A machine builder wants a 200 W AC servo motor for one axis of their machine, 20,000 a year. It should be middle of the market: fair on cost, but not the cheapest. It has to give 0.64 N m all day at 3000 rpm, 1.9 N m in bursts, and reach 5000 rpm. Their amplifier supplies three phases at 102 V, 1.6 A continuous and 5.2 A peak, and does the fusing and stopping. They start and stop all the time, so keep rotor inertia under 0.15 kg cm². They want 2500 pulses a turn, an index and commutation signals, with position true to within one pulse.

It bolts to a NEMA 34 face: four 5.5 mm holes on a 69.6 mm square, and a 73 mm pilot. The shaft is 12 mm, plain, 30 mm out from the mounting face, for a clamp coupling. It sees 245 N sideways at mid-length plus 98 N endways, and the bearings should last 15,000 hours at 3000 rpm. Behind the face there's 105 mm of room, and nothing but the leads may stand more than 50 mm above, below or beside the shaft's axis. Keep it under 1.25 kg. The mounting plate is aluminium, about 250 mm square and 6 mm thick, in air up to 40 °C. We need IP65, bar the shaft exit and the open lead ends. Power and signals leave on one side, toward the mounting face, on two leads with at least 150 mm free and no plugs. Either must survive a 30 N tug.

We're a small-motor maker with our own stamping, casting and winding shops. There's no welding in the winding hall, and I can't staff hand winding.

## Design

**What the shaft and amplifier fix**

0.64 N m at 3000 rpm (314 rad/s) is 201 W. At 1.6 A, each phase must carry 201 / 3 / 1.6 = 42 V of back-EMF. The side load acts 15 mm ahead of the mounting face and the thrust acts along the shaft, so these two loads size the bearings. Inertia sizes the rotor.

For a given torque, diameter squared times length is roughly constant. I take a magnet ring 25 mm across and 28 mm long. The ring contributes 37 g × (12.5² + 10²)/2 mm² = 0.047 kg cm² and the steel core under it 0.034. Shaft ends, inner bearing rings and disc bring the total to about 0.12. A rotor 1.4 times wider and half as long gives the same torque, but its magnet and core alone would make 0.16, over the limit.

I choose eight poles, so the current runs at 200 Hz. With four coils of 84 turns in series and a winding factor of 0.866, the flux per pole is 42 / (4.44 × 200 × 291) = 0.16 mWb. Half of that passes through a yoke 3.1 mm thick between its tooth notches, at about 0.9 T. Four poles would double the flux to nearly 1.9 T, where this steel saturates.

**Twelve teeth in a closed ring**

A one-piece slotted stator is the obvious start. With a 26 mm bore and shoes 5.6 mm wide, though, it leaves only 1.2 mm between shoes for a winding needle. Each coil side has 22.6 mm² of room, and 84 turns of 0.49 mm enamelled wire, counted as squares, take 20.2. That only works if the wire is laid in neat layers, so each tooth is wound separately, in the open, by machine.

The teeth could each carry a piece of yoke and be joined into a ring, but then the joints would have to be held together until the frame is on, and we can't weld beside the coils. I keep the yoke as a closed ring and slide the teeth into dovetail notches with epoxy. An expanding mandrel holds them until it cures. This costs a second stamping die, and a second insulator mould because the front cap must pass through the notch. Both are spread over 20,000 motors a year, but not yet priced. The notches have no lead-in chamfer, so the mandrel must also guide the teeth.

Both stacks are 0.5 mm M400-50A sheet, locked by stamped dimples. Moulded PBT caps and aramid liners insulate the coils. Twenty-four pins carry a ring-shaped board that joins the coils in star, which replaces hand wiring. Filled epoxy then buries coils, pins and board and carries heat outward.

The magnet is one radially oriented NdFeB ring, skewed 15°, which is one cogging period of 12 teeth and 8 poles. The steel core grows with heat more than the ring does, so the glue is a flexible epoxy cured at 90 °C. A 0.2 mm glass wrap leaves 0.3 mm of air.

**A housing in three pieces**

The frame is a 55 mm length of 6063 extrusion, 62 mm across flats. A cast pot would need draft, and boring it parallel over that length would mean cutting the draft away again. The end pieces have ribs, bosses and wells, so they are die cast in A380 and turned on the faces that matter.

The frame is shrunk onto the yoke at 180 °C with 0.09 mm of grip. An 80 K rise takes back 56 × 11.5e-6 × 80 = 0.05 mm. A yoke at the bottom of its ±0.04 mm tolerance then has no grip left, and the potting bond holds the stator. At 1.9 N m that bond carries 68 N over some 1,500 mm² of bore behind the stack alone, or 0.05 MPa. Epoxy bears far more, but whether the bond outlasts the heat cycles is to be tested. If not, the yoke needs more grip or a closer tolerance.

**Bearings, and a 0.2 mm gap**

The bearings stand 54 mm apart. The side load puts 245 × 79/54 = 358 N on the front one and 113 N on the rear. The front bearing slides on over a 13.5 mm land that stops the coupling hub, so its bore is 15 mm. A thin 15 × 28 × 7 bearing of about 4.3 kN would last only 9,600 hours. A 6002 of 5.6 kN gives (5600/358)³ million turns, about 21,000 hours. The rear 6000 also takes the thrust and the 45 N of the wave washer, which makes 0.56 × 113 + 1.6 × 143 = 292 N. At 4.6 kN it lasts (4600/292)³ million turns, also over 20,000 hours. Bending in the C45 shaft is about 20 MPa; even tripled at a shoulder, that is far below its fatigue limit of some 250.

For feedback, an on-axis magnetic sensor is simpler, but commonly errs by several tenths of a degree, and one pulse is 0.144°. I use a glass disc with 2500 lines. At 14.5 mm radius the line pitch is 0.036 mm. With light collimated within 2°, a 0.2 mm gap blurs an edge by 0.007 mm, a fifth of a pitch.

That gap decides which bearing is fixed. Frame and shaft grow differently by 54 × 11.5e-6 × 60 = 0.04 mm, so I clamp the rear bearing, next to the disc, and let the front one slide against the wave washer. A shim sets the gap. The disc is centred on its hub under a camera before the glue cures. The encoder base and dust ring are PPS-GF40, which holds its size when warm.

**Leads, water and heat**

The height limit leaves 19 mm above the frame, so both exits are low. The power lead leaves straight forward through a flat outlet on the frame. The encoder lead leaves through a hump on the rear cover, leaning 28° forward of upright. A rubber grommet vulcanised to each jacket has a rectangular flange trapped in the housing, which takes pull and twist. Inside, the phases end in a latching plug. The earth wire makes a full loop, so it comes taut last. The encoder's cores fold up behind the main board, with enough slack to mate their plug in view before the cover closes.

O-rings seal both ends of the frame. Sponge gaskets, squeezed from 1.5 to 1 mm, seal cover and outlet.

At 1.6 A and 4.3 ohms hot, copper loses 3 × 1.6² × 4.3 = 33 W. I allow 41 W in all. The plate's two sides, 0.125 m² at 10 W/m²K, run about 33 K above the air. I estimate 80 °C at the frame and 95 °C in the winding. Metal that hot burns at a touch, so the frame's warning label carries the hot-surface sign, and the machine needs a guard wherever hands can reach the motor. The label sits on the frame's side, because on top the power lead would run across it.

**Building and opening it**

The potted stator comes first. The rotor goes in from the rear with its bearing already clamped in the bracket, then the front bearing, washer and flange. The encoder is built up on the bracket. A tube key through a hole in the main board turns the disc hub to the winding and holds it while its screw is tightened. Two screws open the cover for service. A burnt winding means a new stator.

**Against the brief**

- Continuous 0.64 N m: 0.67 estimated at 1.6 A, needing 94 V of the 102. To be tested.
- Peak 1.9 N m: 1.93 estimated at 5.2 A, to be tested, but only at lower speed. At 3000 rpm, 42 V plus 22 V of resistance drop already exceeds the 59 V a phase gets. Up to what speed does the buyer need it? At 3000 rpm it would take a higher supply voltage.
- 5000 rpm: missed on plain voltage, since back-EMF reaches 121 V between lines. It needs field weakening by the amplifier, to be tested. Can the buyer's do that? Fewer turns are no way out: they'd leave 0.64 × 102/121 = 0.54 N m at 1.6 A.
- Inertia: met, about 0.12 kg cm² of the 0.15 allowed.
- Feedback: 2500 lines, index and commutation, met. Centring error and hub play give 0.007 mm at the track, or 0.03°. Accuracy within a pulse is to be tested with bearing runout included.
- NEMA 34 face, pilot and shaft: nominal sizes met, with 5.5 mm holes on 69.6, a 73 mm pilot and the shaft 30 mm out. Pilot and shaft still need their tolerances. The land leaves 27 mm of plain 12 mm shaft; is that enough for the buyer's coupling?
- Bearing life: met by calculation for fatigue, over 20,000 hours at either bearing. Grease life at 80 °C is to be tested.
- Room: length met, 93.9 mm of 105 to the rear screw heads. Below and beside the axis met, 42.3 mm to the flange's edge. Height met, 43.9 mm from axis to outlet top, only once the cable tie that bundles the leads is cut off at fitting; its lock stands at about 55 mm and its tail higher.
- Mass: met, 1.0 kg nominal against 1.25. My sum of the pieces is nearer 1.1, to be weighed.
- IP65 with the two exceptions: to be tested. The shaft exit has only a 0.5 mm gap and the bearing's own seals, so water there can work through to the encoder. That is the design's weakest point; a wet axis would need a shaft seal, which isn't in the model.
- Heat at 40 °C: to be tested. On a poorer plate the motor must be derated, and it has no temperature sensor.
- Leads: length, side and bare ends met, both over 170 mm free. Direction met by the power lead but missed by the encoder lead, which leaves nearer upright and has to be bent forward. Will the buyer take that bend? If not, the gland must face forward beside the power outlet, which means a new cover. How the lead and its grommet's flange fit into the 13 mm on either side of that outlet has still to be worked out. A 30 N tug shears the encoder grommet's flange at 0.8 MPa and the power grommet's at about 0.4, both to be tested.
- Volume and shops: shops met, with machine winding and no welding. Volume isn't shown: cycle times for 240,000 teeth a year have to be worked out.
- Cost: not costed. Parts, tools and labour must be priced before release.

I haven't put a forward encoder exit into the model that follows. The buyer's answers on the amplifier, the burst speed, the coupling and the encoder lead hold up its release.

design.py (build123d, millimetres) builds the pieces and their assembly, and ends with product, the parts list, where each made piece names the folder of its shop programs. Its other words: bodies: what moves as one, the first standing still; joins: how the copies of a body hold; joints: a tree, each at 0 in the pose drawn; flexible: thin and springy; cables: drawn only; order: each copy with the way it comes from, and how far; show: about six seconds of the product at work; stands: false if it is held, hung or bolted down; mounted: what a wall, door or bench holds; part_of: the larger machine; in_place: wound, tied or threaded where it sits; yearly: how many are made in a year; spec: the ratings, loads, sizes and flows of such a product; drives: what moves each axis; tools: tool points with their payload; tolerances: datums, sizes and fits that matter, by piece. Part 1 of 2:

FILE: design.py
"""200 W AC servo motor: 12 teeth, 8 poles, 2500-line optical encoder, flying leads."""

import math

from build123d import *


# Each piece has the shaft's axis as its z, pointing to the rear, and y up. A depth is measured back from the mounting face.

# Threads; every machine screw goes in with thread lock
M3, M3_CORE, M3_CLEAR = 3, 2.5, 3.4
M25, M25_CORE, M25_CLEAR = 2.5, 2.05, 2.9
ST2, ST2_PILOT, ST2_CLEAR = 2, 1.6, 2.4

# Front flange, with a NEMA 34 face
FLANGE, FLANGE_T, FLANGE_R = 84.5, 7, 6
BOLT_SQUARE, BOLT_HOLE, BOLT_EDGE = 69.6, 5.5, 0.3
PILOT_D, PILOT_H, RIM_D = 73, 3, 70
DISH_H = 1
NOSE_D, NOSE_H, RECESS_D, RECESS_FLOOR = 36, 2, 28, 1.5
THROAT_D, THROAT_EDGE = 14.5, 0.8  # the recess's floor closes in on the shaft's land, and shields wave washer and bearing
COUNTERBORE_D, FRONT_SCREW_SEAT = 6.5, 3
FRONT_BOSS_D, FRONT_BOSS_END, WELL_D, WELL_FLOOR, RIBS, RIB_T = 38, 13.5, 50, 3, 8, 2  # cored rear
STOCK = 0.4  # on the machined faces of the castings
CAST_DRAFT, CORE_DRAFT, ROOT_R = 1.5, 4, 0.6

# Frame: a square whose corners are a flute between two lobes, with a screw line through the middle of a lobe
BODY, FRAME_END = 62, 62
LOBE = (26.5, 16.5)
LOBE_R = BODY / 2 - LOBE[0]
FLUTE_R = LOBE[0] - LOBE[1] - LOBE_R
TIE_SCREWS = [LOBE, (-LOBE[1], LOBE[0]), (-LOBE[0], -LOBE[1]), (LOBE[1], -LOBE[0])]
COVER_SCREWS = [(-LOBE[0], LOBE[1]), (LOBE[0], -LOBE[1])]
FRAME_L = FRAME_END - FLANGE_T
FRONT_BORE, STATOR_D = 55, 56  # the step between them stops the stator
TIE_THREAD, TIE_DRILL, TIP_ROOM = 9, 11, 1.5
PLUG_WAY, PLUG_WAY_DEPTH = (14.5, 4), 56.8  # the slot that the power plug goes through
EARTH_X, EARTH_DEPTH = -10.8, 56.5
OUTLET_THREAD, OUTLET_DRILL = 4.8, 5.5

# Spigots of flange and bracket, each with an O-ring
SPIGOT_L, SPIGOT_PLAY = 3.5, 0.04
CORD, GROOVE_W, GROOVE_DEEP, GROOVE_AT = 1, 1.3, 0.8, 1.6
LEAD_IN = 0.4

# Sealed bearings with motor clearance CM (bore, outside, width, inner ring's outside); each lasts over 20000 h at 3000 rpm under both rated shaft loads
FRONT_BEARING, FRONT_BEARING_DEPTH = (15, 32, 9, 20.4), 5.5
REAR_BEARING, REAR_BEARING_DEPTH = (10, 26, 8, 15.1), 60
FRONT_BEARING_END, REAR_BEARING_END = FRONT_BEARING_DEPTH + FRONT_BEARING[2], REAR_BEARING_DEPTH + REAR_BEARING[2]
JOURNAL_GRIP, SEAT_PLAY = 0.006, 0.01  # k5 and H7
SEAL_SUNK, SEAL_GAP = 0.3, 0.02
# The wave washer is 2.5 high when free and presses with 45 N; it is drawn only WAVE_PRESS into its seats
WAVE_D, WAVE_BORE, WAVE_T, WAVE_ROOM, WAVE_PRESS, WAVES = 31.4, 26.6, 0.4, 1.5, 0.3, 3

# Rear bracket
BRACKET_T, BRACKET_DRAFT = 5.5, 1.5
BRACKET_END = FRAME_END + BRACKET_T
NOTCH_R, NOTCH_SEAT = 3.2, 2.3
REAR_BOSS_D, REAR_WELL_D = 31, 51
LIP_D, LIP_BOSS_D, LIP_H = 23, 29.5, 2  # the lip behind the bearing stands out of the rear face
RETAINER_T, RETAINER_D, RETAINER_BORE, LUG_D = 2.5, 31, 23, 7
RETAINER_R, RETAINER_ANGLES = 17.5, (50, 170, 290)
RETAINER_GAP = 0.15  # the bearing stands this far out of its boss, so that the retainer clamps it; its lugs land on the boss, and their screws take 0.6 N m
SINK_D, SINK_DEEP = 5, 2.7  # for ISO 4762 M2.5
COLLAR_D, COLLAR_SEAT_D, COLLAR_SEAT = 5.7, 6, 1  # the cover's two dowel collars

# Stator: twelve teeth, each wound by itself, are dovetailed into a closed yoke
TEETH, FIRST_TOOTH = 12, 15
STACK_DEPTH, STACK_L, SHEET_T = 19.5, 28, 0.5
SHEETS = round(STACK_L / SHEET_T)
STACK_END, STACK_MIDDLE = STACK_DEPTH + STACK_L, STACK_DEPTH + STACK_L / 2
STATOR_BORE, TOOTH_W, SHOE_W, SHOE_BACK, YOKE_IN = 26, 4.6, 5.6, 13.9, 24
STATOR_GRIP = 0.09  # the frame is shrunk on at 180 C; 0.04 of grip is left at 80 K rise
DOVETAIL_W, DOVETAIL_END, DOVETAIL_FLANK, DOVETAIL_R = 6, 26.2, 15, 0.4
DOVETAIL_PLAY = 0.06  # half of it on each flank, for the glue; the root stands on the floor of its notch
YOKE_PLAY = 0.1  # the liners slide past the yoke as a tooth goes in
YOKE_DIMPLES, YOKE_DIMPLE_D, YOKE_DIMPLE_AT = 6, 1, 26.5
DIMPLES, DIMPLE_D, DIMPLE_H, DIMPLE_GRIP = [(16.5, 0), (22, 0)], 1.2, 0.25, 0.02  # half-shears that lock each sheet into the next
KEY_AT, KEY_HOLE, KEY_L, KEY_PLAY, KEY_TIP, STUB_H = 25, 1.3, 2.5, 0.15, 0.25, 0.2
LINER_T, LINER_PROUD, LINER_LAP, FLAP_GAP = 0.18, 1.5, 2.5, 0.05
BED_H, BED_R, CHEEK_DRAFT = 1.8, 0.3, 0.55
INNER_CHEEK_T, INNER_CHEEK_H, OUTER_CHEEK_T, OUTER_CHEEK_H = 0.8, 3.6, 2.2, 6
FRONT_CHEEK_T, FRONT_CHEEK_W = 1.6, 5.5  # passes through the yoke's notch, with 0.6 of room for its gate's vestige
TURNS, WINDING_WIRE, ENAMELLED_D = 84, 0.425, 0.49  # a slot has room for 93 in layers
TERMINAL_W, TERMINAL_L, TERMINAL_BORE, TERMINAL_FOOT, TERMINAL_HOLE = 0.64, 6.5, 0.82, 1.2, 1.1  # square wire: only its corners cut into the round bore
TERMINAL_AT, TERMINAL_NOTCH_W, TERMINAL_SHELF, WRAP_H = (YOKE_IN + OUTER_CHEEK_T / 2, 2.6), 2.6, 4, 1.5
STAR_D, STAR_BORE, STAR_T = 54, 31, 1
STAR_DEPTH = STACK_END + OUTER_CHEEK_H
STAR_END = STAR_DEPTH + STAR_T
RESIN_COVER = 0.8  # over the front end turns
RESIN_CAP, PLUG_ROOM = 1.5, 0.1  # over the connection board, so that no live joint lies bare beside the frame; and under the power plug
POWER_SOCKET, POWER_SOCKET_Y, POWER_PITCH, POWER_PIN_Y, POWER_PIN, POWER_HOLE = (13, 7, 4.2), 23.3, 3.81, 17.8, 0.8, 1.2
POWER_PLUG, POWER_PLUG_IN, POWER_PLUG_KEY = (11.4, 15, 2.6), 4.5, 0.8

# Shaft and rotor
SHAFT_D, SHAFT_L = 12, 30
LAND_D, LAND_H = 13.5, 3  # the shoulder stops a hub 1 clear of the flange's nose
CENTRE_D, CENTRE_PILOT, CENTRE_L = 3.6, 1.6, 4.5
CORE_D, RING_SEAT_D, RING_PLAY, NECK_D, NECK_DEPTH = 19.9, 17.5, 0.04, 12.5, 51.5
STUB_D, STUB_PLAY, SHAFT_END, STUB_THREAD, STUB_DRILL = 9, 0.008, 74, 7, 9.5  # hubs are graded to their stubs
RELIEF_W, RELIEF_DEEP = 1, 0.2
ROTOR_D, MAGNET_BORE, WRAP_T = 25, 20, 0.2  # the ring has 0.05 of glue under it
POLES, SKEW = 8, 15  # the ring is magnetised on its shaft, with a skew of one cogging period
BALANCE_D, BALANCE_T = 24, 3

# Encoder
BASE_D, BASE_FLAT, BASE_WALL, FLOOR_Z, FLOOR_T, BASE_LIP = 51.5, 21.5, 1.5, 2.5, 2, 1.2
BASE_PILOT_L, BASE_PILOT_PLAY, BASE_PILOT_WALL, BASE_BORE = 1.6, 0.2, 1.4, 16.5
BASE_PEG_AT, BASE_PEG_D, BASE_PEG_L, BASE_PEG_HOLE = (0, 19), 1.7, 1.5, 2
BASE_TOP = BRACKET_END + FLOOR_Z + FLOOR_T
BASE_SCREWS, RING_SCREWS = [(18.5, 7.5), (-18.5, -7.5)], [(-19, 8), (19, -8)]
COLUMN_D = 5.5
RING_D, RING_FLAT, RING_WALL, RING_H, RING_DRAFT = 49, 20, 1.35, 9.5, 0.8
TRACK_AT = (0, -14.5)
SENSOR_D, SENSOR_W, SENSOR_TOP, SENSOR_T = 45, 30, -10.5, 1
SENSOR_SCREWS, SENSOR_HOLE = [(-10.5, -16.5), (10.5, -16.5)], 2.7  # the board shifts 0.35 each way under its screws, to line the mask up
FINGER_HOLES, FINGER_HOLE = [(-13, -12.5), (13, -12.5)], 1.5  # the aligning stage holds the board by these, outside the disc
CHIP, CHIP_T, MASK, MASK_T = 5, 0.9, 4.4, 0.5
DISC_GAP = 0.2  # light within 2 degrees blurs a line by a fifth of its pitch; the bearing's end play takes 0.1 at most
DISC_D, DISC_BORE, DISC_T = 33, 12, 1
DISC_DEPTH = BASE_TOP + SENSOR_T + CHIP_T + MASK_T + DISC_GAP
SHIM_D, SHIM_T = 15, 0.5  # DIN 988, chosen in steps of 0.05 to set DISC_GAP
HUB_DEPTH = REAR_BEARING_END + SHIM_T
HUB_NOSE_D, HUB_D, HUB_FLANGE_T, HUB_BOSS_L = 14, 19, 1.3, 2.5
CENTRING_ROOM = 0.3  # the boss doesn't locate the disc: its track is centred on the hub's bore before the glue is cured
HUB_NOTCH_W, HUB_NOTCH_DEEP, HUB_NOTCH_AT = 2, 1.3, 4  # for the two dogs of the setting key
HUB_L, HUB_BORE_L = DISC_DEPTH + HUB_BOSS_L - HUB_DEPTH, SHAFT_END + 0.6 - HUB_DEPTH
LED_D, LED_RIM_D, LED_RIM_T, LED_CAN_L, LED_LENS_D, LED_L, LED_STANDOFF = 4.7, 5.4, 0.3, 3.5, 4, 4.6, 0.5  # TO-46
LED_PITCH, LED_LEAD, LED_HOLE, LED_TUBE_D, LED_TUBE_L = 2.54, 0.45, 0.7, 7.2, 5
SHELF_W, SHELF_T = 17, 1.5
HEADER_Y, HEADER_PINS, HEADER_PITCH, HEADER_W, HEADER_HOLE = -20.3, 9, 1.27, 2.1, 0.65
HEADER_H, HEADER_TAIL, PIN, PIN_IN, PIN_GRIP, RECEPTACLE_H = 2.5, 2.3, 0.4, 3, 0.03, 4.4
TAIL_WINDOW = (13, 3)  # through the base's floor, for the header's tails and their solder
MAIN_DEPTH, MAIN_T = BASE_TOP + RING_H, 1.6
SETTING_HOLE, SEAL_D = 10, 13  # a 9.5 tube key reaches the hub's notches through it, and a hex key inside the tube locks the screw
SOCKET, SOCKET_Y = (17, 4.05, 4.25), 12.5
PLUG, PLUG_IN, PLUG_GRIP, PLUG_PITCH = (15, 5.7, 3), 2.6, 0.04, 1.25
CORE_WIRE_D, LOOP_R, LOOP_Y = 0.8, 2.6, -8  # the cores' service loop behind the main board

# Encoder cover and its gasket
GASKET_ROOM, GASKET_T, GASKET_BORE = 1, 1.5, 52.4
COVER_DEPTH, COVER_L = BRACKET_END + GASKET_ROOM, 23
COVER_WALL, COVER_DRAFT, COVER_EDGE, COVER_COLUMN_D = 2, 2, 0.8, 8.4
ROOM_DRAFT, COVER_CORNER, COVER_ROOT = 1.5, 1.8, 1  # the inside's draft, and its radii along the pull and at the rear wall
SEAL_RIB = 1.7  # presses the gasket on the bracket inside each notch
CROWN, CROWN_H, CROWN_DRAFT = (29, 58), 2.3, 10  # the raised band on the rear face
HUMP_W, HUMP_LEAN, HUMP_H, HUMP_SLOPE, RIDGE_R = 31, 24, 6.2, 28, 3
GLAND_AT, GLAND_SUNK = 6.8, 0.5  # up the hump's front slope, and below it
PLATE, PLATE_R, PLATE_T, PLATE_SCREW_X, PLATE_PLAY = (23.4, 11), 2, 1, 8.2, 0.2
POCKET_W, POCKET_H, POCKET_FLOOR, POCKET_L, POCKET_ROOF, WEB_T = 23.2, 3.6, 0.2, 17.8, 1.5, 3.9  # the hump is cored from under the lead plate
MIDDLE_POCKET_H = 2.2  # lower, to leave a floor for the grommet's flange
WINDOW_D, WINDOW_L, PILOT_L = 8.5, 9, 4.5  # the pilot holes are blind
SLEEVE_L, SLEEVE_GRIP, GLAND_D, GLAND_OUT = 7.8, 0.3, 8.2, 2.2
KEEPER, KEEPER_ROOM, KEEPER_SQUEEZE, KEEPER_PLAY = (12.3, 10), 1.2, 0.2, 0.4  # the grommet's rectangular flange, clamped under the lead plate

# Power lead outlet; its own x is across, y to the rear and z up
OUTLET_DEPTH, OUTLET_L, OUTLET_W, OUTLET_TOP_W, OUTLET_H = 33.5, 31, 36, 30.5, 11.9
OUTLET_TOP_L, OUTLET_REAR_H, OUTLET_WALL, OUTLET_DRAFT, OUTLET_EDGE = 22, 5.2, 2, 3, 0.8
OUTLET_ROOM_W, OUTLET_ROOM_L, BULKHEAD_T, BULKHEAD_SLOT = 29, 27, 1.8, 8.9
OUTLET_SCREW, OUTLET_NOTCH_W, OUTLET_FOOT = (14.5, 12), 6.2, 3
PAD_T, PAD_ROOM, OUTLET_COLLAR_D = 1.5, 1, 5
PAD_RIM = 0.2  # the pale gasket shows round the outlet's foot
LEAD_D, LEAD_Z, WIRE_D = 6.4, 4.7, 1.8
GROMMET_NOSE_W, GROMMET_W, GROMMET_T, GROMMET_PROUD, GROMMET_SQUEEZE = 9, 14, 3, 0.5, 0.3
GROMMET_END = 7.5  # its tail runs on through the bulkhead, for a longer bond
LUG_T, LUG_TURN, EARTH_WASHER = 0.6, 40, (6, 3.2, 0.4)

# Labels, drawn without their print, and the tie round the leads
LABEL_T = 0.1
RATING_LABEL, RATING_DEPTH = (20, 29), 79.3
CAUTION_LABEL, CAUTION_DEPTH = (33, 13.5), 33.5
WARNING_SIDE, WARNING_DEPTH = 17, 33.5  # on the frame's side, where no lead hides it
TIE_AT, TIE_TURN, TIE_W, TIE_T = (2.5, 22.5), 26, 2.5, 1
TIE_ROUND = [(-10, 46.3), (3.2, 43.5), (10.5, 48), (-3.4, 47.8)]  # the leads' middles, across the tie and above the axis
TIE_LOCK, TIE_LOCK_AT = (5, 5, 4), (13.8, 0.5, 52)

AXIS_Z = FLANGE / 2
BELOW, ABOVE = (Align.CENTER, Align.CENTER, Align.MAX), (Align.CENTER, Align.CENTER, Align.MIN)


def tan(angle):
    return math.tan(math.radians(angle))


def polar(radius, angle):
    return radius * math.cos(math.radians(angle)), radius * math.sin(math.radians(angle))


RETAINER_SCREWS = [polar(RETAINER_R, a) for a in RETAINER_ANGLES]
TOOTH_ANGLES = [FIRST_TOOTH + k * 360 / TEETH for k in range(TEETH)]
HALF_PITCH = 180 / TEETH
YOKE_DIMPLE_SPOTS = [polar(YOKE_DIMPLE_AT, FIRST_TOOTH - HALF_PITCH + k * 360 / YOKE_DIMPLES) for k in range(YOKE_DIMPLES)]
TERMINALS = [(TERMINAL_AT[0], way * TERMINAL_AT[1]) for way in (-1, 1)]
POWER_PINS = [(way * POWER_PITCH, POWER_PIN_Y) for way in (1, 0, -1)]
HEADER_HOLES = [((k - (HEADER_PINS - 1) / 2) * HEADER_PITCH, HEADER_Y) for k in range(HEADER_PINS)]
SLOPE = Plane((0, BODY / 2 + polar(GLAND_AT, HUMP_SLOPE)[1], polar(GLAND_AT, HUMP_SLOPE)[0]), (-1, 0, 0), (0, *polar(1, -HUMP_SLOPE)))
GLAND_SEAT = SLOPE.offset(-GLAND_SUNK)


def section(points, rounds=(), radius=0.8):
    """Half a section through the axis, from (r, z) corners; those numbered in rounds get the radius."""
    with BuildSketch(Plane.XZ) as half:
        with BuildLine():
            Polyline(*points, close=True)
        make_face()
        if rounds:
            fillet([v for v in half.vertices() if any(math.dist((v.X, v.Y), points[k]) < 1e-6 for k in rounds)], radius)
    return half.sketch


def body_outline(inset=0, z=0):
    """The outline that frame, bracket, gasket and cover share."""
    (a, b), lobe, flute = LOBE, LOBE_R - inset, FLUTE_R + inset
    with BuildSketch(Plane.XY.offset(z)) as outline:
        with BuildLine():
            with BuildLine(mode=Mode.PRIVATE) as quarter:
                Line((a + lobe, -b), (a + lobe, b))
                CenterArc((a, b), lobe, 0, 90)
                CenterArc((a, a), flute, 180, 90)
                CenterArc((b, a), lobe, 0, 90)
            for turn in range(0, 360, 90):
                add(quarter.line.rotate(Axis.Z, turn))
        make_face()
    return outline.sketch


def flatted(diameter, flat, z=0):
    """A circle with a flat on top, which clocks the encoder's parts and lets the lead pass."""
    with BuildSketch(Plane.XY.offset(z)) as outline:
        Circle(diameter / 2)
        with Locations((0, flat)):
            Rectangle(diameter, diameter, align=(Align.CENTER, Align.MIN), mode=Mode.SUBTRACT)
    return outline.sketch


def spigot_outline(bore, face, way):
    """(r, z) from a spigot's tip, over its O-ring groove, to the face that it stands on."""
    r, root = (bore - SPIGOT_PLAY) / 2, bore / 2 - GROOVE_DEEP
    near, far = GROOVE_AT - GROOVE_W / 2, GROOVE_AT + GROOVE_W / 2
    steps = [(r - LEAD_IN, SPIGOT_L), (r, SPIGOT_L - LEAD_IN), (r, far), (root, far), (root, near), (r, near), (r, 0)]
    return [(x, face + way * z) for x, z in steps]


# ---- Housing

WAVE_DEPTH = FRONT_BEARING_DEPTH - WAVE_ROOM


def flange_casting():
    back, tip, end = FLANGE_T + STOCK, FLANGE_T + SPIGOT_L + STOCK, FRONT_BOSS_END + STOCK
    lean = tan(CORE_DRAFT)
    pilot, spigot, seat = PILOT_D / 2 + STOCK, FRONT_BORE / 2 + STOCK, FRONT_BEARING[1] / 2 - STOCK
    recess, throat = RECESS_D / 2 - STOCK, THROAT_D / 2 - STOCK
    rib_top = FLANGE_T + 1
    boss, well = FRONT_BOSS_D / 2 + lean * (end - rib_top), WELL_D / 2 - lean * (tip - rib_top)
    with BuildPart(mode=Mode.PRIVATE) as pockets:
        with BuildSketch(Plane.XY.offset(rib_top)) as between_ribs:
            Circle(well - ROOT_R - 0.1)
            Circle(boss + ROOT_R + 0.1, mode=Mode.SUBTRACT)
            with PolarLocations(0, RIBS // 2, angular_range=180):
                Rectangle(WELL_D, RIB_T, mode=Mode.SUBTRACT)
            fillet(between_ribs.vertices(), 1.2)
        extrude(amount=WELL_FLOOR - rib_top, taper=CORE_DRAFT)
        fillet(pockets.edges().group_by(Axis.Z)[0], ROOT_R)
    with BuildPart() as casting:
        with BuildSketch(Plane.XY.offset(back)):
            RectangleRounded(FLANGE, FLANGE, FLANGE_R)
        extrude(amount=-back - STOCK, taper=CAST_DRAFT)
        # pilot ring, sunk face and nose
        revolve(section([(0, 0), (0, -NOSE_H), (NOSE_D / 2 - 0.3, -NOSE_H), (NOSE_D / 2, -DISH_H), (RIM_D / 2 - 0.3, -DISH_H),
                         (RIM_D / 2 + 0.1, -PILOT_H - STOCK), (pilot, -PILOT_H - STOCK), (pilot + 0.2, -STOCK), (pilot + 1.5, -STOCK), (pilot + 1.5, 0)], (2, 3, 4, 7), 0.5), Axis.Z)
        # spigot and bearing boss, with a cored and ribbed well between them
        revolve(section([(0, FLANGE_T), (spigot + 1.5, FLANGE_T), (spigot + 1.5, back), (spigot + 0.2, back), (spigot, tip), (WELL_D / 2, tip), (well, rib_top),
                         (boss, rib_top), (FRONT_BOSS_D / 2, end), (0, end)], (3, 6, 7), ROOT_R), Axis.Z)
        add(pockets.part, mode=Mode.SUBTRACT)
        # cored recess, throat and bearing seat
        revolve(section([(0, -NOSE_H), (recess, -NOSE_H), (recess - 0.3, RECESS_FLOOR - STOCK), (throat, RECESS_FLOOR - STOCK), (throat - 0.3, WAVE_DEPTH + STOCK),
                         (seat - 0.5, WAVE_DEPTH + STOCK), (seat, end), (0, end)], (2, 5), ROOT_R), Axis.Z, mode=Mode.SUBTRACT)
    return casting.part


def make_front_flange():
    seat, recess, throat, pilot = (FRONT_BEARING[1] + SEAT_PLAY) / 2, RECESS_D / 2, THROAT_D / 2, PILOT_D / 2
    with BuildPart() as flange:
        add(flange_casting())
        # mounting face and pilot
        revolve(section([(FLANGE, 0), (pilot, 0), (pilot, LEAD_IN - PILOT_H), (pilot - LEAD_IN, -PILOT_H), (RIM_D / 2 - 1, -PILOT_H),
                         (RIM_D / 2 - 1, -FLANGE_T), (FLANGE, -FLANGE_T)]), Axis.Z, mode=Mode.SUBTRACT)
        # rear face and spigot
        revolve(section([(WELL_D / 2 - 1, FLANGE_T + SPIGOT_L), *spigot_outline(FRONT_BORE, FLANGE_T, 1), (FLANGE, FLANGE_T),
                         (FLANGE, STACK_DEPTH), (WELL_D / 2 - 1, STACK_DEPTH)]), Axis.Z, mode=Mode.SUBTRACT)
        # shaft recess, its floor with the throat, and the bearing seat behind it
        revolve(section([(0, -PILOT_H), (recess, -PILOT_H), (recess, RECESS_FLOOR), (throat + THROAT_EDGE, RECESS_FLOOR), (throat, RECESS_FLOOR + THROAT_EDGE),
                         (throat, WAVE_DEPTH - LEAD_IN), (throat + LEAD_IN, WAVE_DEPTH), (seat, WAVE_DEPTH), (seat, FRONT_BOSS_END - LEAD_IN), (seat + LEAD_IN, FRONT_BOSS_END),
                         (WELL_D / 2 - 2, FRONT_BOSS_END), (WELL_D / 2 - 2, STACK_DEPTH), (0, STACK_DEPTH)]), Axis.Z, mode=Mode.SUBTRACT)
        with GridLocations(BOLT_SQUARE, BOLT_SQUARE, 2, 2):
            Hole(BOLT_HOLE / 2)
            Cone(BOLT_HOLE / 2 + BOLT_EDGE, BOLT_HOLE / 2, BOLT_EDGE, align=ABOVE, mode=Mode.SUBTRACT)
        with Locations(Plane.XY.offset(FRONT_SCREW_SEAT)), Locations(*TIE_SCREWS):
            Cylinder(COUNTERBORE_D / 2, FLANGE_T, align=BELOW, mode=Mode.SUBTRACT)
            Hole(M3_CLEAR / 2)
    return flange.part


def blind_hole(drill, depth, thread=0, thread_depth=0):
    """From z = 0 down, with its drill point, and its thread if it is tapped."""
    with BuildPart() as hole:
        revolve(section([(0, 0), (drill / 2, 0), (drill / 2, -depth), (0, -depth - drill / 2 * tan(20))]), Axis.Z)
        if thread:
            Cylinder(thread / 2, thread_depth, align=BELOW)
    return hole.part


def make_frame():
    front, rear, step = FRONT_BORE / 2, STATOR_D / 2, STACK_DEPTH - FLANGE_T
    top = Plane((0, BODY / 2, -FLANGE_T), (1, 0, 0), (0, 1, 0))
    with BuildPart() as frame:
        extrude(body_outline(), FRAME_L)
        revolve(section([(0, 0), (front + LEAD_IN, 0), (front, 0.8), (front, step), (rear, step), (rear, FRAME_L - 0.8), (rear + LEAD_IN, FRAME_L), (0, FRAME_L)]),
                Axis.Z, mode=Mode.SUBTRACT)
        tie_hole = blind_hole(M3_CORE, TIE_DRILL, M3, TIE_THREAD)
        with Locations(*[Pos(x, y, FRAME_L) for x, y in TIE_SCREWS], *[Pos(x, y) * Rot(180, 0, 0) for x, y in TIE_SCREWS]):
            add(tie_hole, mode=Mode.SUBTRACT)
        with Locations(*[(x, y, FRAME_L) for x, y in COVER_SCREWS]):
            add(blind_hole(M3_CLEAR, TIP_ROOM), mode=Mode.SUBTRACT)
        with Locations(top):
            with Locations(*[(side * OUTLET_SCREW[0], -OUTLET_DEPTH - OUTLET_SCREW[1]) for side in (-1, 1)]):
                add(blind_hole(M25_CORE, OUTLET_DRILL, M25, OUTLET_THREAD), mode=Mode.SUBTRACT)
            with Locations((EARTH_X, -EARTH_DEPTH)):
                Cylinder(M3 / 2, BODY / 4, align=BELOW, mode=Mode.SUBTRACT)
        with BuildSketch(top), Locations((0, -PLUG_WAY_DEPTH)):
            SlotOverall(*PLUG_WAY)
        extrude(amount=-BODY / 4, mode=Mode.SUBTRACT)
    return frame.part


REAR_BOSS_END, REAR_SEAT_FLOOR = REAR_BEARING_DEPTH + RETAINER_GAP - FRAME_END, REAR_BEARING_END - FRAME_END
LIP_END = BRACKET_T + LIP_H


def notches(grow=0, z=0):
    """The four corners that the bracket leaves out for the heads of its screws."""
    with BuildSketch(Plane.XY.offset(z)) as outline:
        with PolarLocations(0, 4), Locations((LOBE[0] - NOTCH_R - grow, LOBE[1] - NOTCH_R - grow)):
            RectangleRounded(16, 16, NOTCH_R + grow, align=Align.MIN)
    return outline.sketch


def bracket_casting():
    back, tip, end, rim = BRACKET_T + STOCK, -SPIGOT_L - STOCK, REAR_BOSS_END - STOCK, LIP_BOSS_D / 2 + STOCK
    spigot, seat, lip, floor = STATOR_D / 2 + STOCK, REAR_BEARING[1] / 2 - STOCK, LIP_D / 2 - STOCK, REAR_SEAT_FLOOR - STOCK
    with BuildPart() as casting:
        extrude(body_outline(z=-STOCK), back + STOCK, taper=BRACKET_DRAFT)
        extrude(notches(z=NOTCH_SEAT), BRACKET_T, taper=-CORE_DRAFT, mode=Mode.SUBTRACT)
        revolve(section([(REAR_WELL_D / 2 - 0.3, 0), (spigot + 0.2, 0), (spigot, tip), (REAR_WELL_D / 2, tip)]), Axis.Z)
        revolve(section([(0, 0), (rim + 1.5, 0), (rim + 1.5, back), (rim + 0.2, back), (rim, LIP_END + STOCK), (0, LIP_END + STOCK)], (3,), ROOT_R), Axis.Z)
        # bearing boss with three lugs
        with BuildSketch(Plane.XY.offset(end)):
            Circle(REAR_BOSS_D / 2)
            with Locations(*RETAINER_SCREWS):
                Circle(LUG_D / 2 - 0.5)
            fillet(vertices().filter_by(lambda v: abs(math.hypot(v.X, v.Y) - REAR_BOSS_D / 2) < 0.01 and abs(v.Y) > 0.01), 1.5)
        extrude(amount=-end, taper=-CORE_DRAFT)
        fillet([e for e in casting.edges() if abs((e @ 0.5).Z + STOCK) < 1e-4 and math.hypot((e @ 0.5).X, (e @ 0.5).Y) < spigot + 1], ROOT_R)
        revolve(section([(0, end), (seat, end), (seat - 0.4, floor), (lip - 0.15, floor), (lip, LIP_END + STOCK), (0, LIP_END + STOCK)], (2,), ROOT_R), Axis.Z, mode=Mode.SUBTRACT)
    return casting.part


def make_rear_bracket():
    seat, lip, floor = (REAR_BEARING[1] + SEAT_PLAY) / 2, LIP_D / 2, REAR_SEAT_FLOOR
    with BuildPart() as bracket:
        add(bracket_casting())
        # front face and spigot
        revolve(section([(REAR_WELL_D / 2 - 1, -SPIGOT_L), *spigot_outline(STATOR_D, 0, -1), (BODY, 0), (BODY, -BRACKET_T), (REAR_WELL_D / 2 - 1, -BRACKET_T)]),
                Axis.Z, mode=Mode.SUBTRACT)
        # boss face, bearing seat, lip and rear face
        revolve(section([(0, -BRACKET_T), (REAR_WELL_D / 2 - 2, -BRACKET_T), (REAR_WELL_D / 2 - 2, REAR_BOSS_END), (seat + LEAD_IN, REAR_BOSS_END),
                         (seat, REAR_BOSS_END + LEAD_IN), (seat, floor), (lip, floor), (lip, LIP_END - 0.3), (lip + 0.3, LIP_END), (LIP_BOSS_D / 2, LIP_END),
                         (LIP_BOSS_D / 2, BRACKET_T), (BODY, BRACKET_T), (BODY, 2 * BRACKET_T), (0, 2 * BRACKET_T)]), Axis.Z, mode=Mode.SUBTRACT)
        with Locations(Plane.XY.offset(BRACKET_T)):
            with Locations(*TIE_SCREWS):
                Hole(M3_CLEAR / 2)
            with Locations(*RETAINER_SCREWS):
                CounterBoreHole(M25_CLEAR / 2, SINK_D / 2, SINK_DEEP)
            with Locations(*COVER_SCREWS):
                CounterBoreHole(M3 / 2, COLLAR_SEAT_D / 2, COLLAR_SEAT)
            with Locations(*BASE_SCREWS, *RING_SCREWS):
                Hole(M25 / 2)
            with Locations(BASE_PEG_AT):
                Hole(BASE_PEG_HOLE / 2)
    return bracket.part


def make_bearing_retainer():
    with BuildPart() as retainer:
        with BuildSketch() as outline:
            Circle(RETAINER_D / 2)
            with Locations(*RETAINER_SCREWS):
                Circle(LUG_D / 2)
            fillet(outline.vertices().filter_by(lambda v: abs(math.hypot(v.X, v.Y) - RETAINER_D / 2) < 0.01 and abs(v.Y) > 0.01), 2)
            Circle(RETAINER_BORE / 2, mode=Mode.SUBTRACT)
            with Locations(*RETAINER_SCREWS):
                Circle(M25 / 2, mode=Mode.SUBTRACT)
        extrude(amount=RETAINER_T)
    return retainer.part


# ---- Stator; a tooth lies along its own x


def dovetail(play=0):
    """A tooth's root, or without play the notch that takes it."""
    neck, end = (DOVETAIL_W - play) / 2, DOVETAIL_END
    back = neck + (end - YOKE_IN) * tan(DOVETAIL_FLANK)
    with BuildSketch() as outline:
        Polygon((YOKE_IN, -neck), (end, -back), (end, back), (YOKE_IN, neck), align=None)
        fillet(outline.vertices().group_by(Axis.X)[-1], DOVETAIL_R)
    return outline.sketch


def dimpled_sheet(outline, dimples, diameter):
    """A pit in front and a peg behind at each dimple."""
    with BuildPart() as sheet:
        extrude(outline, SHEET_T)
        with Locations(*dimples):
            Cylinder(diameter / 2, DIMPLE_H, align=ABOVE, mode=Mode.SUBTRACT)
            with Locations((0, 0, SHEET_T)):
                Cylinder((diameter + DIMPLE_GRIP) / 2, DIMPLE_H, align=ABOVE)
    return sheet.part


def make_lamination():
    """One sheet of a tooth: shoe, stem and root, with a hole for the insulators' keys."""
    with BuildSketch() as outline:
        Rectangle(SHOE_BACK, SHOE_W, align=(Align.MIN, Align.CENTER))
        Rectangle(YOKE_IN, TOOTH_W, align=(Align.MIN, Align.CENTER))
        Circle(STATOR_BORE / 2, mode=Mode.SUBTRACT)
        add(dovetail(DOVETAIL_PLAY))
        with Locations((KEY_AT, 0)):
            Circle(KEY_HOLE / 2, mode=Mode.SUBTRACT)
    return dimpled_sheet(outline.sketch, DIMPLES, DIMPLE_D)


def make_yoke_lamination():
    """One sheet of the closed ring that the frame is shrunk onto; its dimples lie between the notches."""
    with BuildSketch() as outline:
        Circle((STATOR_D + STATOR_GRIP) / 2)
        RegularPolygon(YOKE_IN + YOKE_PLAY, TEETH, major_radius=False, mode=Mode.SUBTRACT)
        with PolarLocations(0, TEETH, FIRST_TOOTH):
            add(dovetail(), mode=Mode.SUBTRACT)
    return dimpled_sheet(outline.sketch, YOKE_DIMPLE_SPOTS, YOKE_DIMPLE_D)


def sector_side(x):
    """How far a tooth's winding may reach sideways at x, under its liner's flap."""
    return x * tan(HALF_PITCH) - FLAP_GAP - LINER_T


LINER_L = STACK_L + 2 * LINER_PROUD
COIL_IN, COIL_OUT = SHOE_BACK + LINER_T, YOKE_IN - LINER_T
LAP_END = COIL_IN + LINER_LAP
# (x, half width) of the winding, which steps in where the liner's flaps overlap
COIL_SIDE = [(COIL_IN, sector_side(COIL_IN) - LINER_T), (LAP_END, sector_side(LAP_END) - LINER_T), (LAP_END + LINER_T, sector_side(LAP_END + LINER_T)), (COIL_OUT, sector_side(COIL_OUT))]


def make_slot_liner():
    """Insulating paper all round one side of a coil: after winding, its two flaps are folded over the turns and overlap, so two layers part the phases.
    Its web lies on z = 0 and y runs along the stack; the overlap is drawn as one thick wall"""
    with BuildPart() as liner:
        with BuildSketch(Plane.XZ):
            Polygon((SHOE_BACK, 0), (YOKE_IN, 0), *[(x, sector_side(x) + LINER_T - TOOTH_W / 2) for x in (YOKE_IN, SHOE_BACK)], align=None)
            Polygon((COIL_IN, LINER_T), (COIL_OUT, LINER_T), *[(x, y - TOOTH_W / 2) for x, y in COIL_SIDE[::-1]], align=None, mode=Mode.SUBTRACT)
        extrude(amount=LINER_L / 2, both=True)
    return liner.part


def insulator_body(cheek_t, cheek_w):
    """The coil's bed between two cheeks; the outer one stands on the tooth's root."""
    with BuildPart() as body:
        with BuildSketch(Plane.YZ.offset(SHOE_BACK)) as bed:
            Rectangle(TOOTH_W, BED_H, align=(Align.CENTER, Align.MIN))
            fillet(bed.vertices().group_by(Axis.Y)[-1], BED_R)
        extrude(amount=KEY_AT - SHOE_BACK)
        with Locations((SHOE_BACK, 0)):
            Box(INNER_CHEEK_T, 2 * sector_side(SHOE_BACK - INNER_CHEEK_T), INNER_CHEEK_H, align=(Align.MAX, Align.CENTER, Align.MIN))
        with BuildSketch():
            with Locations((YOKE_IN, 0)):
                Rectangle(cheek_t, cheek_w, align=(Align.MIN, Align.CENTER))
        extrude(amount=OUTER_CHEEK_H, taper=CHEEK_DRAFT)
    return body.part


def rear_insulator_body():
    """Its wide cheek stops the tooth on the yoke, carries the connection board, and is notched where the wire goes to its pins."""
    with BuildPart() as body:
        add(insulator_body(OUTER_CHEEK_T, 2 * sector_side(YOKE_IN)))
        with Locations(*[(x, y, TERMINAL_SHELF) for x, y in TERMINALS]):
            Box(2 * OUTER_CHEEK_T, TERMINAL_NOTCH_W, OUTER_CHEEK_H, align=ABOVE, mode=Mode.SUBTRACT)
    return body.part


def make_insulator():
    """Caps the rear end of a tooth, over the last sheet's pegs, and takes the pins."""
    with BuildPart() as insulator:
        add(rear_insulator_body())
        with Locations((KEY_AT, 0)):
            Cylinder((KEY_HOLE - KEY_PLAY) / 2, KEY_L, align=BELOW)
        chamfer(insulator.edges().sort_by(Axis.Z)[0], KEY_TIP)
        with Locations(*DIMPLES):
            Cylinder(DIMPLE_D / 2 + KEY_PLAY, DIMPLE_H + KEY_PLAY, align=ABOVE, mode=Mode.SUBTRACT)
        with Locations(*[(x, y, TERMINAL_FOOT) for x, y in TERMINALS]):
            Cylinder(TERMINAL_BORE / 2, TERMINAL_L, align=ABOVE, mode=Mode.SUBTRACT)
    return insulator.part


def make_front_insulator():
    """Caps the front end of a tooth; a stub in the first sheet's pit keeps it from turning about its key."""
    with BuildPart() as insulator:
        add(insulator_body(FRONT_CHEEK_T, FRONT_CHEEK_W))
        with Locations((KEY_AT, 0)):
            Cylinder((KEY_HOLE - KEY_PLAY) / 2, KEY_L, align=BELOW)
        chamfer(insulator.edges().sort_by(Axis.Z)[0], KEY_TIP)
        with Locations(DIMPLES[0]):
            Cylinder(DIMPLE_D / 2 - KEY_PLAY, STUB_H, align=BELOW)
    return insulator.part


def make_terminal_pin():
    with BuildPart() as pin:
        Box(TERMINAL_W, TERMINAL_W, TERMINAL_L, align=ABOVE)
        chamfer(pin.edges().filter_by(Plane.XY), 0.2)
    return pin.part


def winding(sides):
    """The outside of the turns, and the wire's two ends wrapped round their pins; z = 0 is the middle of the stack."""
    side, half, wrap = TOOTH_W / 2 + LINER_T, STACK_L / 2 + BED_H, STACK_L / 2 + TERMINAL_SHELF + 0.2
    with BuildPart() as turns:
        for x, reach in sides:
            with BuildSketch(Plane.YZ.offset(x)):
                RectangleRounded(2 * reach, 2 * (half + reach - side), reach - side + BED_R)
        loft(ruled=True)
        with BuildSketch(Plane.YZ.offset(COIL_OUT - 1)):
            with Locations(*[(y, wrap + ENAMELLED_D) for _, y in TERMINALS]):
                Circle(ENAMELLED_D / 2)
        extrude(amount=TERMINAL_AT[0] - COIL_OUT + 1)
        with Locations(*[(x, y, wrap) for x, y in TERMINALS]):
            Cylinder(TERMINAL_BORE / 2 + ENAMELLED_D, WRAP_H, align=ABOVE)
    return turns.part


def make_coil():
    """The turns as one solid"""
    with BuildPart() as coil:
        add(winding(COIL_SIDE))
        with BuildSketch(Plane.YZ):
            RectangleRounded(TOOTH_W + 2 * LINER_T, STACK_L + 2 * BED_H, BED_R)
        extrude(amount=YOKE_IN, mode=Mode.SUBTRACT)
        with Locations(*TERMINALS):
            Box(TERMINAL_W, TERMINAL_W, 2 * STACK_L, mode=Mode.SUBTRACT)
    return coil.part


def make_connection_board():
    with BuildPart() as board:
        with BuildSketch():
            Circle(STAR_D / 2)
            Circle(STAR_BORE / 2, mode=Mode.SUBTRACT)
            with PolarLocations(0, TEETH, FIRST_TOOTH), Locations(*TERMINALS):
                Circle(TERMINAL_HOLE / 2, mode=Mode.SUBTRACT)
            with Locations(*POWER_PINS):
                Circle(POWER_HOLE / 2, mode=Mode.SUBTRACT)
        extrude(amount=STAR_T)
    return board.part


def make_stator_resin():
    """Cast round a mandrel, over the front end turns and over the connection board with its pins. It also fills the turns and the slots, which is not drawn"""
    half, board, bore, into = STACK_L / 2, STAR_DEPTH - STACK_MIDDLE, STATOR_BORE / 2, 0.1
    level, plug_floor = board + STAR_T + RESIN_CAP, PLUG_WAY_DEPTH - POWER_PLUG[2] / 2 - PLUG_ROOM - STACK_MIDDLE
    nose = [(r, -half - BED_H - RESIN_COVER - sector_side(r) + TOOTH_W / 2 + LINER_T) for r in (bore, YOKE_IN)]
    with BuildPart(mode=Mode.PRIVATE) as wound:
        add(winding([(SHOE_BACK - into, COIL_SIDE[0][1]), *COIL_SIDE[1:-1], (YOKE_IN + into, sector_side(YOKE_IN + into))]))
        with Locations((0, 0, half)):
            add(rear_insulator_body())
        with Locations(Pos(0, 0, -half) * Rot(180, 0, 0)):
            add(insulator_body(FRONT_CHEEK_T, FRONT_CHEEK_W))
        with Locations(*[(x, y, half + TERMINAL_FOOT) for x, y in TERMINALS]):
            Box(TERMINAL_W, TERMINAL_W, TERMINAL_L, align=ABOVE)
        Box(YOKE_IN, SHOE_W, STACK_L, align=(Align.MIN, Align.CENTER, Align.CENTER))
    with BuildPart() as resin:
        revolve(section([*nose, (FRONT_BORE / 2, nose[1][1]), (FRONT_BORE / 2, -half), (YOKE_IN, -half), (YOKE_IN, half), (STATOR_D / 2, half),
                         (STATOR_D / 2, level), (bore, level)]), Axis.Z)
        # the board, its socket, and the plug's way from there to the slot in the frame
        with Locations((0, 0, board)):
            add(tube(STAR_D, STAR_BORE, STAR_T), mode=Mode.SUBTRACT)
        with Locations((0, POWER_SOCKET_Y, board + STAR_T)):
            Box(*POWER_SOCKET, align=(Align.CENTER, Align.MAX, Align.MIN), mode=Mode.SUBTRACT)
        with Locations((0, POWER_SOCKET_Y, plug_floor)):
            Box(*POWER_SOCKET, align=(Align.CENTER, Align.MIN, Align.MIN), mode=Mode.SUBTRACT)
        with BuildSketch():
            RegularPolygon(YOKE_IN + 2 * into, TEETH, major_radius=False)
            RegularPolygon(SHOE_BACK - 2 * into, TEETH, major_radius=False, mode=Mode.SUBTRACT)
        extrude(amount=LINER_L / 2 + into, both=True, mode=Mode.SUBTRACT)
        with PolarLocations(0, TEETH, FIRST_TOOTH):
            add(wound.part, mode=Mode.SUBTRACT)
        with Locations(*[(x, y, half) for x, y in YOKE_DIMPLE_SPOTS]):
            Cylinder((YOKE_DIMPLE_D + DIMPLE_GRIP) / 2, DIMPLE_H, align=ABOVE, mode=Mode.SUBTRACT)
        with Locations(*[(x, y, board) for x, y in POWER_PINS]):
            Cylinder(POWER_PIN / 2, POWER_PIN, align=BELOW, mode=Mode.SUBTRACT)
    return resin.part


def power_plug_outline(grip=0):
    """Seen from the end that goes into the socket: one corner is cut off as a key."""
    with BuildSketch(Plane.XZ) as outline:
        with Locations((0, PLUG_WAY_DEPTH - STAR_END)):
            Rectangle(POWER_PLUG[0] + grip, POWER_PLUG[2] + grip)
        chamfer(outline.vertices().group_by(Axis.X)[-1].sort_by(Axis.Y)[-1], POWER_PLUG_KEY)
    return outline.sketch


def make_power_socket():
    """Stands on the connection board, with its mouth toward the slot in the frame."""
    with BuildPart() as socket:
        with Locations((0, POWER_SOCKET_Y)):
            Box(*POWER_SOCKET, align=(Align.CENTER, Align.MAX, Align.MIN))
            add(extrude(power_plug_outline(), POWER_PLUG_IN, dir=(0, -1, 0), mode=Mode.PRIVATE), mode=Mode.SUBTRACT)
        with Locations(*POWER_PINS):
            Cylinder(POWER_PIN / 2, STAR_T + POWER_PIN, align=BELOW)
    return socket.part


def make_power_plug():
    with BuildPart() as plug:
        extrude(power_plug_outline(PLUG_GRIP), POWER_PLUG[1], dir=(0, 1, 0))
    return plug.part


# ---- Rotor

FRONT_JOURNAL, REAR_JOURNAL = FRONT_BEARING[0] + JOURNAL_GRIP, REAR_BEARING[0] + JOURNAL_GRIP
STUB_DEPTH = REAR_BEARING_END - 0.3


def make_shaft():
    out, land, front, seat = SHAFT_D / 2, LAND_D / 2, FRONT_JOURNAL / 2, (RING_SEAT_D - RING_PLAY) / 2
    core, neck, rear, stub = CORE_D / 2, NECK_D / 2, REAR_JOURNAL / 2, (STUB_D - STUB_PLAY) / 2
    with BuildPart() as shaft:
        revolve(section([(0, -SHAFT_L), (out - LEAD_IN, -SHAFT_L), (out, LEAD_IN - SHAFT_L), (out, -LAND_H), (land - 0.2, -LAND_H), (land, 0.2 - LAND_H),
                         (land, WAVE_DEPTH - 0.2), (front, FRONT_BEARING_DEPTH), (front, FRONT_BEARING_END), (seat - 0.3, FRONT_BEARING_END), (seat, FRONT_BEARING_END + 0.6),
                         (seat, STACK_DEPTH), (core, STACK_DEPTH), (core, STACK_END), (seat, STACK_END), (seat, NECK_DEPTH - 0.6), (seat - 0.3, NECK_DEPTH),
                         (neck, NECK_DEPTH), (neck, REAR_BEARING_DEPTH), (rear, REAR_BEARING_DEPTH), (rear, STUB_DEPTH - 0.9), (stub, STUB_DEPTH),
                         (stub, SHAFT_END - 0.3), (stub - 0.3, SHAFT_END), (0, SHAFT_END)], (3, 17), 0.4), Axis.Z)
        # reliefs at the ground shoulders
        for r, z, way in ((front, FRONT_BEARING_END, -1), (seat, STACK_DEPTH, -1), (seat, STACK_END, 1), (rear, REAR_BEARING_DEPTH, 1)):
            revolve(section([(r - RELIEF_DEEP, z), (r + 1, z), (r + 1, z + way * RELIEF_W), (r - RELIEF_DEEP, z + way * RELIEF_W)]), Axis.Z, mode=Mode.SUBTRACT)
        # centre hole in the output end, tapped hole for the hub screw in the other
        with Locations(Pos(0, 0, -SHAFT_L) * Rot(180, 0, 0)):
            CounterSinkHole(CENTRE_PILOT / 2, CENTRE_D / 2, CENTRE_L, 60)
        with Locations((0, 0, SHAFT_END)):
            add(blind_hole(M3_CORE, STUB_DRILL, M3, STUB_THREAD), mode=Mode.SUBTRACT)
            CounterSinkHole(1, CENTRE_D / 2, 2, 60)
    return shaft.part


def make_magnet():
    with BuildPart() as magnet:
        add(tube(ROTOR_D, MAGNET_BORE, STACK_L))
        chamfer(magnet.edges().filter_by(GeomType.CIRCLE), 0.3)
    return magnet.part


def tube(outside, bore, length):
    with BuildPart() as ring:
        Cylinder(outside / 2, length, align=ABOVE)
        Hole(bore / 2)
    return ring.part


def make_magnet_wrap():
    return tube(ROTOR_D + 2 * WRAP_T, ROTOR_D, STACK_L)


def make_balance_ring():
    with BuildPart() as ring:
        add(tube(BALANCE_D, RING_SEAT_D, BALANCE_T))
        chamfer(ring.edges().filter_by(GeomType.CIRCLE).group_by(Axis.Z)[-1], 0.3)
    return ring.part


def make_inner_ring(bearing):
    bore, _, width, shoulder = bearing
    with BuildPart() as ring:
        add(tube(shoulder, bore, width))
        with Locations((0, 0, width / 2)):
            Torus(shoulder / 2 + width / 8, width / 4 + 0.02, mode=Mode.SUBTRACT)
    return ring.part


def make_outer_ring(bearing):
    """With its two seals, and the row of balls as one ring."""
    _, outside, width, shoulder = bearing
    with BuildPart() as ring:
        add(tube(outside, outside * 7 / 8, width))
        chamfer(ring.edges().filter_by(GeomType.CIRCLE).group_by(SortBy.RADIUS)[-1], 0.3)
        with Locations((0, 0, SEAL_SUNK)):
            add(tube(outside * 7 / 8, shoulder + 2 * SEAL_GAP, width - 2 * SEAL_SUNK))
        with Locations((0, 0, width / 2)):
            Torus(shoulder / 2 + width / 8, width / 4)
    return ring.part


def make_hub_shim():
    return tube(SHIM_D, STUB_D, SHIM_T)


def make_wave_washer():
    rise = (WAVE_ROOM + WAVE_PRESS - WAVE_T) / 2
    with BuildPart() as washer:
        rims = [Edge.make_spline([(*polar(d / 2, a), rise * (1 - math.cos(math.radians(WAVES * a)))) for a in range(0, 360, 10)], periodic=True,
                                 parameters=list(range(37))) for d in (WAVE_BORE, WAVE_D)]
        add(Solid.extrude(Face.make_surface_from_curves(*rims), (0, 0, WAVE_T)))
    return washer.part

# ---- Encoder


def make_encoder_base():
    top = FLOOR_Z + FLOOR_T
    with BuildPart() as base:
        extrude(flatted(BASE_D, BASE_FLAT), top + BASE_LIP, taper=0.5)
        extrude(flatted(BASE_D - 2 * BASE_WALL, BASE_FLAT - BASE_WALL), FLOOR_Z, taper=1, mode=Mode.SUBTRACT)
        extrude(flatted(RING_D, RING_FLAT, top), BASE_LIP, mode=Mode.SUBTRACT)
        # mounts under the floor, the pilot in the bracket's lip and a peg that clocks it
        with BuildSketch():
            with Locations(*BASE_SCREWS, *RING_SCREWS):
                Circle(COLUMN_D / 2)
            with Locations(*SENSOR_SCREWS, BASE_PEG_AT):
                Circle(ST2)
        extrude(amount=FLOOR_Z)
        with Locations((0, 0, FLOOR_Z - BASE_PILOT_L)):
            add(tube(LIP_D - BASE_PILOT_PLAY, LIP_D - BASE_PILOT_PLAY - 2 * BASE_PILOT_WALL, BASE_PILOT_L))
        with Locations(BASE_PEG_AT):
            Cylinder(BASE_PEG_D / 2, BASE_PEG_L, align=BELOW)
        chamfer([e for e in base.edges().filter_by(GeomType.CIRCLE) if e.center().Z < -0.5 or abs(e.center().Z - FLOOR_Z + BASE_PILOT_L) < 0.01], 0.3)
        # the hub's way, and a window under the header's solder joints
        with BuildSketch(Plane.XY.offset(top)):
            Circle(BASE_BORE / 2)
            with Locations((0, HEADER_Y)):
                RectangleRounded(*TAIL_WINDOW, 0.8)
        extrude(amount=-FLOOR_T, taper=-1, mode=Mode.SUBTRACT)
        with Locations(*BASE_SCREWS, *RING_SCREWS):
            Hole(M25_CLEAR / 2)
        with Locations(*SENSOR_SCREWS):
            Hole(ST2_PILOT / 2)
    return base.part


def make_dust_ring():
    """Closes the room round the disc, holds the emitter and carries the main board."""
    rear = Plane.XY.offset(RING_H)
    with BuildPart() as ring:
        extrude(flatted(RING_D, RING_FLAT, RING_H), -RING_H, taper=RING_DRAFT)
        extrude(flatted(RING_D - 2 * RING_WALL, RING_FLAT - RING_WALL, RING_H), -RING_H, taper=-RING_DRAFT, mode=Mode.SUBTRACT)
        with BuildSketch(rear):
            with Locations(*RING_SCREWS):
                Circle(COLUMN_D / 2 + 0.6)
        extrude(amount=-RING_H, taper=RING_DRAFT)
        with BuildSketch(rear):
            with Locations((0, TRACK_AT[1] + LED_TUBE_D / 2 + 0.5)):
                RectangleRounded(SHELF_W, RING_D / 2, 2, align=(Align.CENTER, Align.MAX))
            Circle(RING_D / 2 - RING_WALL / 2, mode=Mode.INTERSECT)
            with Locations((0, HEADER_Y)):
                RectangleRounded(HEADER_PINS * HEADER_PITCH + 1, HEADER_W + 1, 0.4, mode=Mode.SUBTRACT)
        extrude(amount=-SHELF_T)
        with BuildSketch(rear):
            with Locations(TRACK_AT):
                Circle(LED_TUBE_D / 2)
        extrude(amount=-LED_TUBE_L, taper=1)
        with Locations(rear), Locations(TRACK_AT):
            CounterBoreHole(LED_D / 2 + 0.05, LED_RIM_D / 2 + 0.1, LED_STANDOFF + LED_RIM_T)
        with BuildSketch():
            with Locations(*RING_SCREWS):
                Circle(M25_CLEAR / 2 - 0.1)
        extrude(amount=RING_H, taper=-RING_DRAFT, mode=Mode.SUBTRACT)
    return ring.part


def make_disc_hub():
    nose, boss, seat = HUB_NOSE_D / 2, (DISC_BORE - CENTRING_ROOM) / 2, HUB_L - HUB_BOSS_L
    with BuildPart() as hub:
        revolve(section([(STUB_D / 2 + 0.3, 0), (nose - 0.3, 0), (nose, 0.3), (nose, seat - HUB_FLANGE_T), (HUB_D / 2, seat - HUB_FLANGE_T), (HUB_D / 2, seat),
                         (boss, seat), (boss, HUB_L - 0.3), (boss - 0.3, HUB_L), (M3_CLEAR / 2, HUB_L), (M3_CLEAR / 2, HUB_BORE_L), (STUB_D / 2, HUB_BORE_L),
                         (STUB_D / 2, 0.3)]), Axis.Z)
        with BuildSketch(Plane.XY.offset(HUB_L)):
            with PolarLocations(HUB_NOTCH_AT + boss / 2, 2):
                SlotCenterToCenter(boss, HUB_NOTCH_W)
        extrude(amount=-HUB_NOTCH_DEEP, mode=Mode.SUBTRACT)
    return hub.part


def make_code_disc():
    with BuildPart() as disc:
        add(tube(DISC_D, DISC_BORE, DISC_T))
        chamfer(disc.edges().filter_by(GeomType.CIRCLE), 0.15)
    return disc.part


def slab(width, length, thickness):
    with BuildPart() as block:
        Box(width, length, thickness, align=ABOVE)
    return block.part


def make_detector_chip():
    return slab(CHIP, CHIP, CHIP_T)


def make_fixed_mask():
    return slab(MASK, MASK, MASK_T)


def make_detector_board():
    with BuildPart() as board:
        with BuildSketch():
            Circle(SENSOR_D / 2)
            with Locations((0, SENSOR_TOP)):
                Rectangle(SENSOR_W, SENSOR_D, align=(Align.CENTER, Align.MAX), mode=Mode.INTERSECT)
            for spots, hole in ((SENSOR_SCREWS, SENSOR_HOLE), (FINGER_HOLES, FINGER_HOLE), (HEADER_HOLES, HEADER_HOLE)):
                with Locations(*spots):
                    Circle(hole / 2, mode=Mode.SUBTRACT)
        extrude(amount=SENSOR_T)
    return board.part


def make_main_board():
    leads = [(TRACK_AT[0] + side * LED_PITCH / 2, TRACK_AT[1]) for side in (-1, 1)]
    with BuildPart() as board:
        extrude(flatted(RING_D, RING_FLAT), MAIN_T)
        for spots, hole in (([(0, 0)], SETTING_HOLE), (RING_SCREWS, M25_CLEAR), (leads, LED_HOLE), (HEADER_HOLES, HEADER_HOLE)):
            with Locations(*spots):
                Hole(hole / 2)
    return board.part


def make_board_header():
    with BuildPart() as header:
        Box(HEADER_PINS * HEADER_PITCH, HEADER_W, HEADER_H, align=ABOVE)
        with Locations((0, 0, -HEADER_TAIL)), GridLocations(HEADER_PITCH, 0, HEADER_PINS, 1):
            Box(PIN, PIN, HEADER_TAIL + RING_H - SENSOR_T - RECEPTACLE_H + PIN_IN, align=ABOVE)
    return header.part


def make_board_receptacle():
    """Hangs from z = 0, the front of the main board."""
    with BuildPart() as receptacle:
        Box(HEADER_PINS * HEADER_PITCH, HEADER_W, RECEPTACLE_H, align=BELOW)
        with GridLocations(HEADER_PITCH, 0, HEADER_PINS, 1):
            Box(PIN, PIN, MAIN_T + 0.8, align=ABOVE)
            with Locations((0, 0, -RECEPTACLE_H)):
                Box(PIN - PIN_GRIP, PIN - PIN_GRIP, PIN_IN + 0.6, align=ABOVE, mode=Mode.SUBTRACT)
    return receptacle.part


def make_emitter():
    """A can with a collimating lens; z = 0 is the front of the main board."""
    rise = LED_L - LED_CAN_L
    ball = (LED_LENS_D ** 2 / 4 + rise ** 2) / (2 * rise)
    with BuildPart() as emitter:
        with Locations((0, 0, LED_STANDOFF + LED_L)):
            Sphere(ball, align=BELOW)
        split(bisect_by=Plane.XY.offset(LED_STANDOFF + LED_CAN_L))
        with Locations((0, 0, LED_STANDOFF)):
            Cylinder(LED_D / 2, LED_CAN_L, align=ABOVE)
            Cylinder(LED_RIM_D / 2, LED_RIM_T, align=ABOVE)
            with GridLocations(LED_PITCH, 0, 2, 1):
                Cylinder(LED_LEAD / 2, LED_STANDOFF + MAIN_T + 1, align=BELOW)
    return emitter.part


def make_hole_seal():
    with BuildPart() as seal:
        Cylinder(SEAL_D / 2, LABEL_T, align=ABOVE)
    return seal.part


def plug_outline(grip=0):
    """Seen from the socket: a flat plug with a key rib on one side."""
    with BuildSketch(Plane.XZ) as outline:
        with Locations((0, SOCKET[2] / 2)):
            Rectangle(PLUG[0] + grip, PLUG[2] + grip)
        with Locations((PLUG[0] / 2 - 1, (SOCKET[2] + PLUG[2]) / 2)):
            Rectangle(0.8, 0.4)
    return outline.sketch


def make_encoder_socket():
    """Its mouth lies at y = 0 and faces +y."""
    with BuildPart() as socket:
        Box(*SOCKET, align=(Align.CENTER, Align.MAX, Align.MIN))
        extrude(plug_outline(), PLUG_IN, dir=(0, -1, 0), mode=Mode.SUBTRACT)
    return socket.part


def make_encoder_plug():
    with BuildPart() as plug:
        extrude(plug_outline(PLUG_GRIP), PLUG[1], dir=(0, 1, 0))
    return plug.part


# ---- Covers and seals

HUMP_RIDGE, HUMP_FOOT = HUMP_H / tan(HUMP_SLOPE), BODY / 2 - 3


def hump_block():
    """The hump's leaning sides, before its two slopes are cut."""
    with BuildPart() as block:
        with BuildSketch():
            with Locations((0, HUMP_FOOT)):
                Trapezoid(HUMP_W + 2 * (BODY / 2 - HUMP_FOOT) * tan(HUMP_LEAN), 2 * HUMP_H, 90 - HUMP_LEAN, align=(Align.CENTER, Align.MIN))
        extrude(amount=COVER_L, taper=COVER_DRAFT)
    return block.part


def hump_profile():
    with BuildSketch(Plane.YZ) as profile:
        Polygon((HUMP_FOOT, 0), (BODY / 2, 0), (BODY / 2 + HUMP_H, HUMP_RIDGE), (BODY / 2 - 0.5, COVER_L), (HUMP_FOOT, COVER_L), align=None)
        fillet(profile.vertices().sort_by(Axis.X)[-1], RIDGE_R)
    return profile.sketch


def cover_skin():
    with BuildPart(mode=Mode.PRIVATE) as hump:
        add(hump_block())
        extrude(hump_profile(), HUMP_W, both=True, mode=Mode.INTERSECT)
    with BuildPart() as skin:
        extrude(body_outline(), COVER_L, taper=COVER_DRAFT)
        fillet(skin.edges().group_by(Axis.Z)[-1], COVER_EDGE)
        with BuildSketch(Plane.XY.offset(COVER_L)):
            RectangleRounded(*CROWN, 3)
        extrude(amount=CROWN_H, taper=CROWN_DRAFT)
        fillet(skin.edges().group_by(Axis.Z)[-1], COVER_EDGE)
        add(hump.part)
    return skin.part
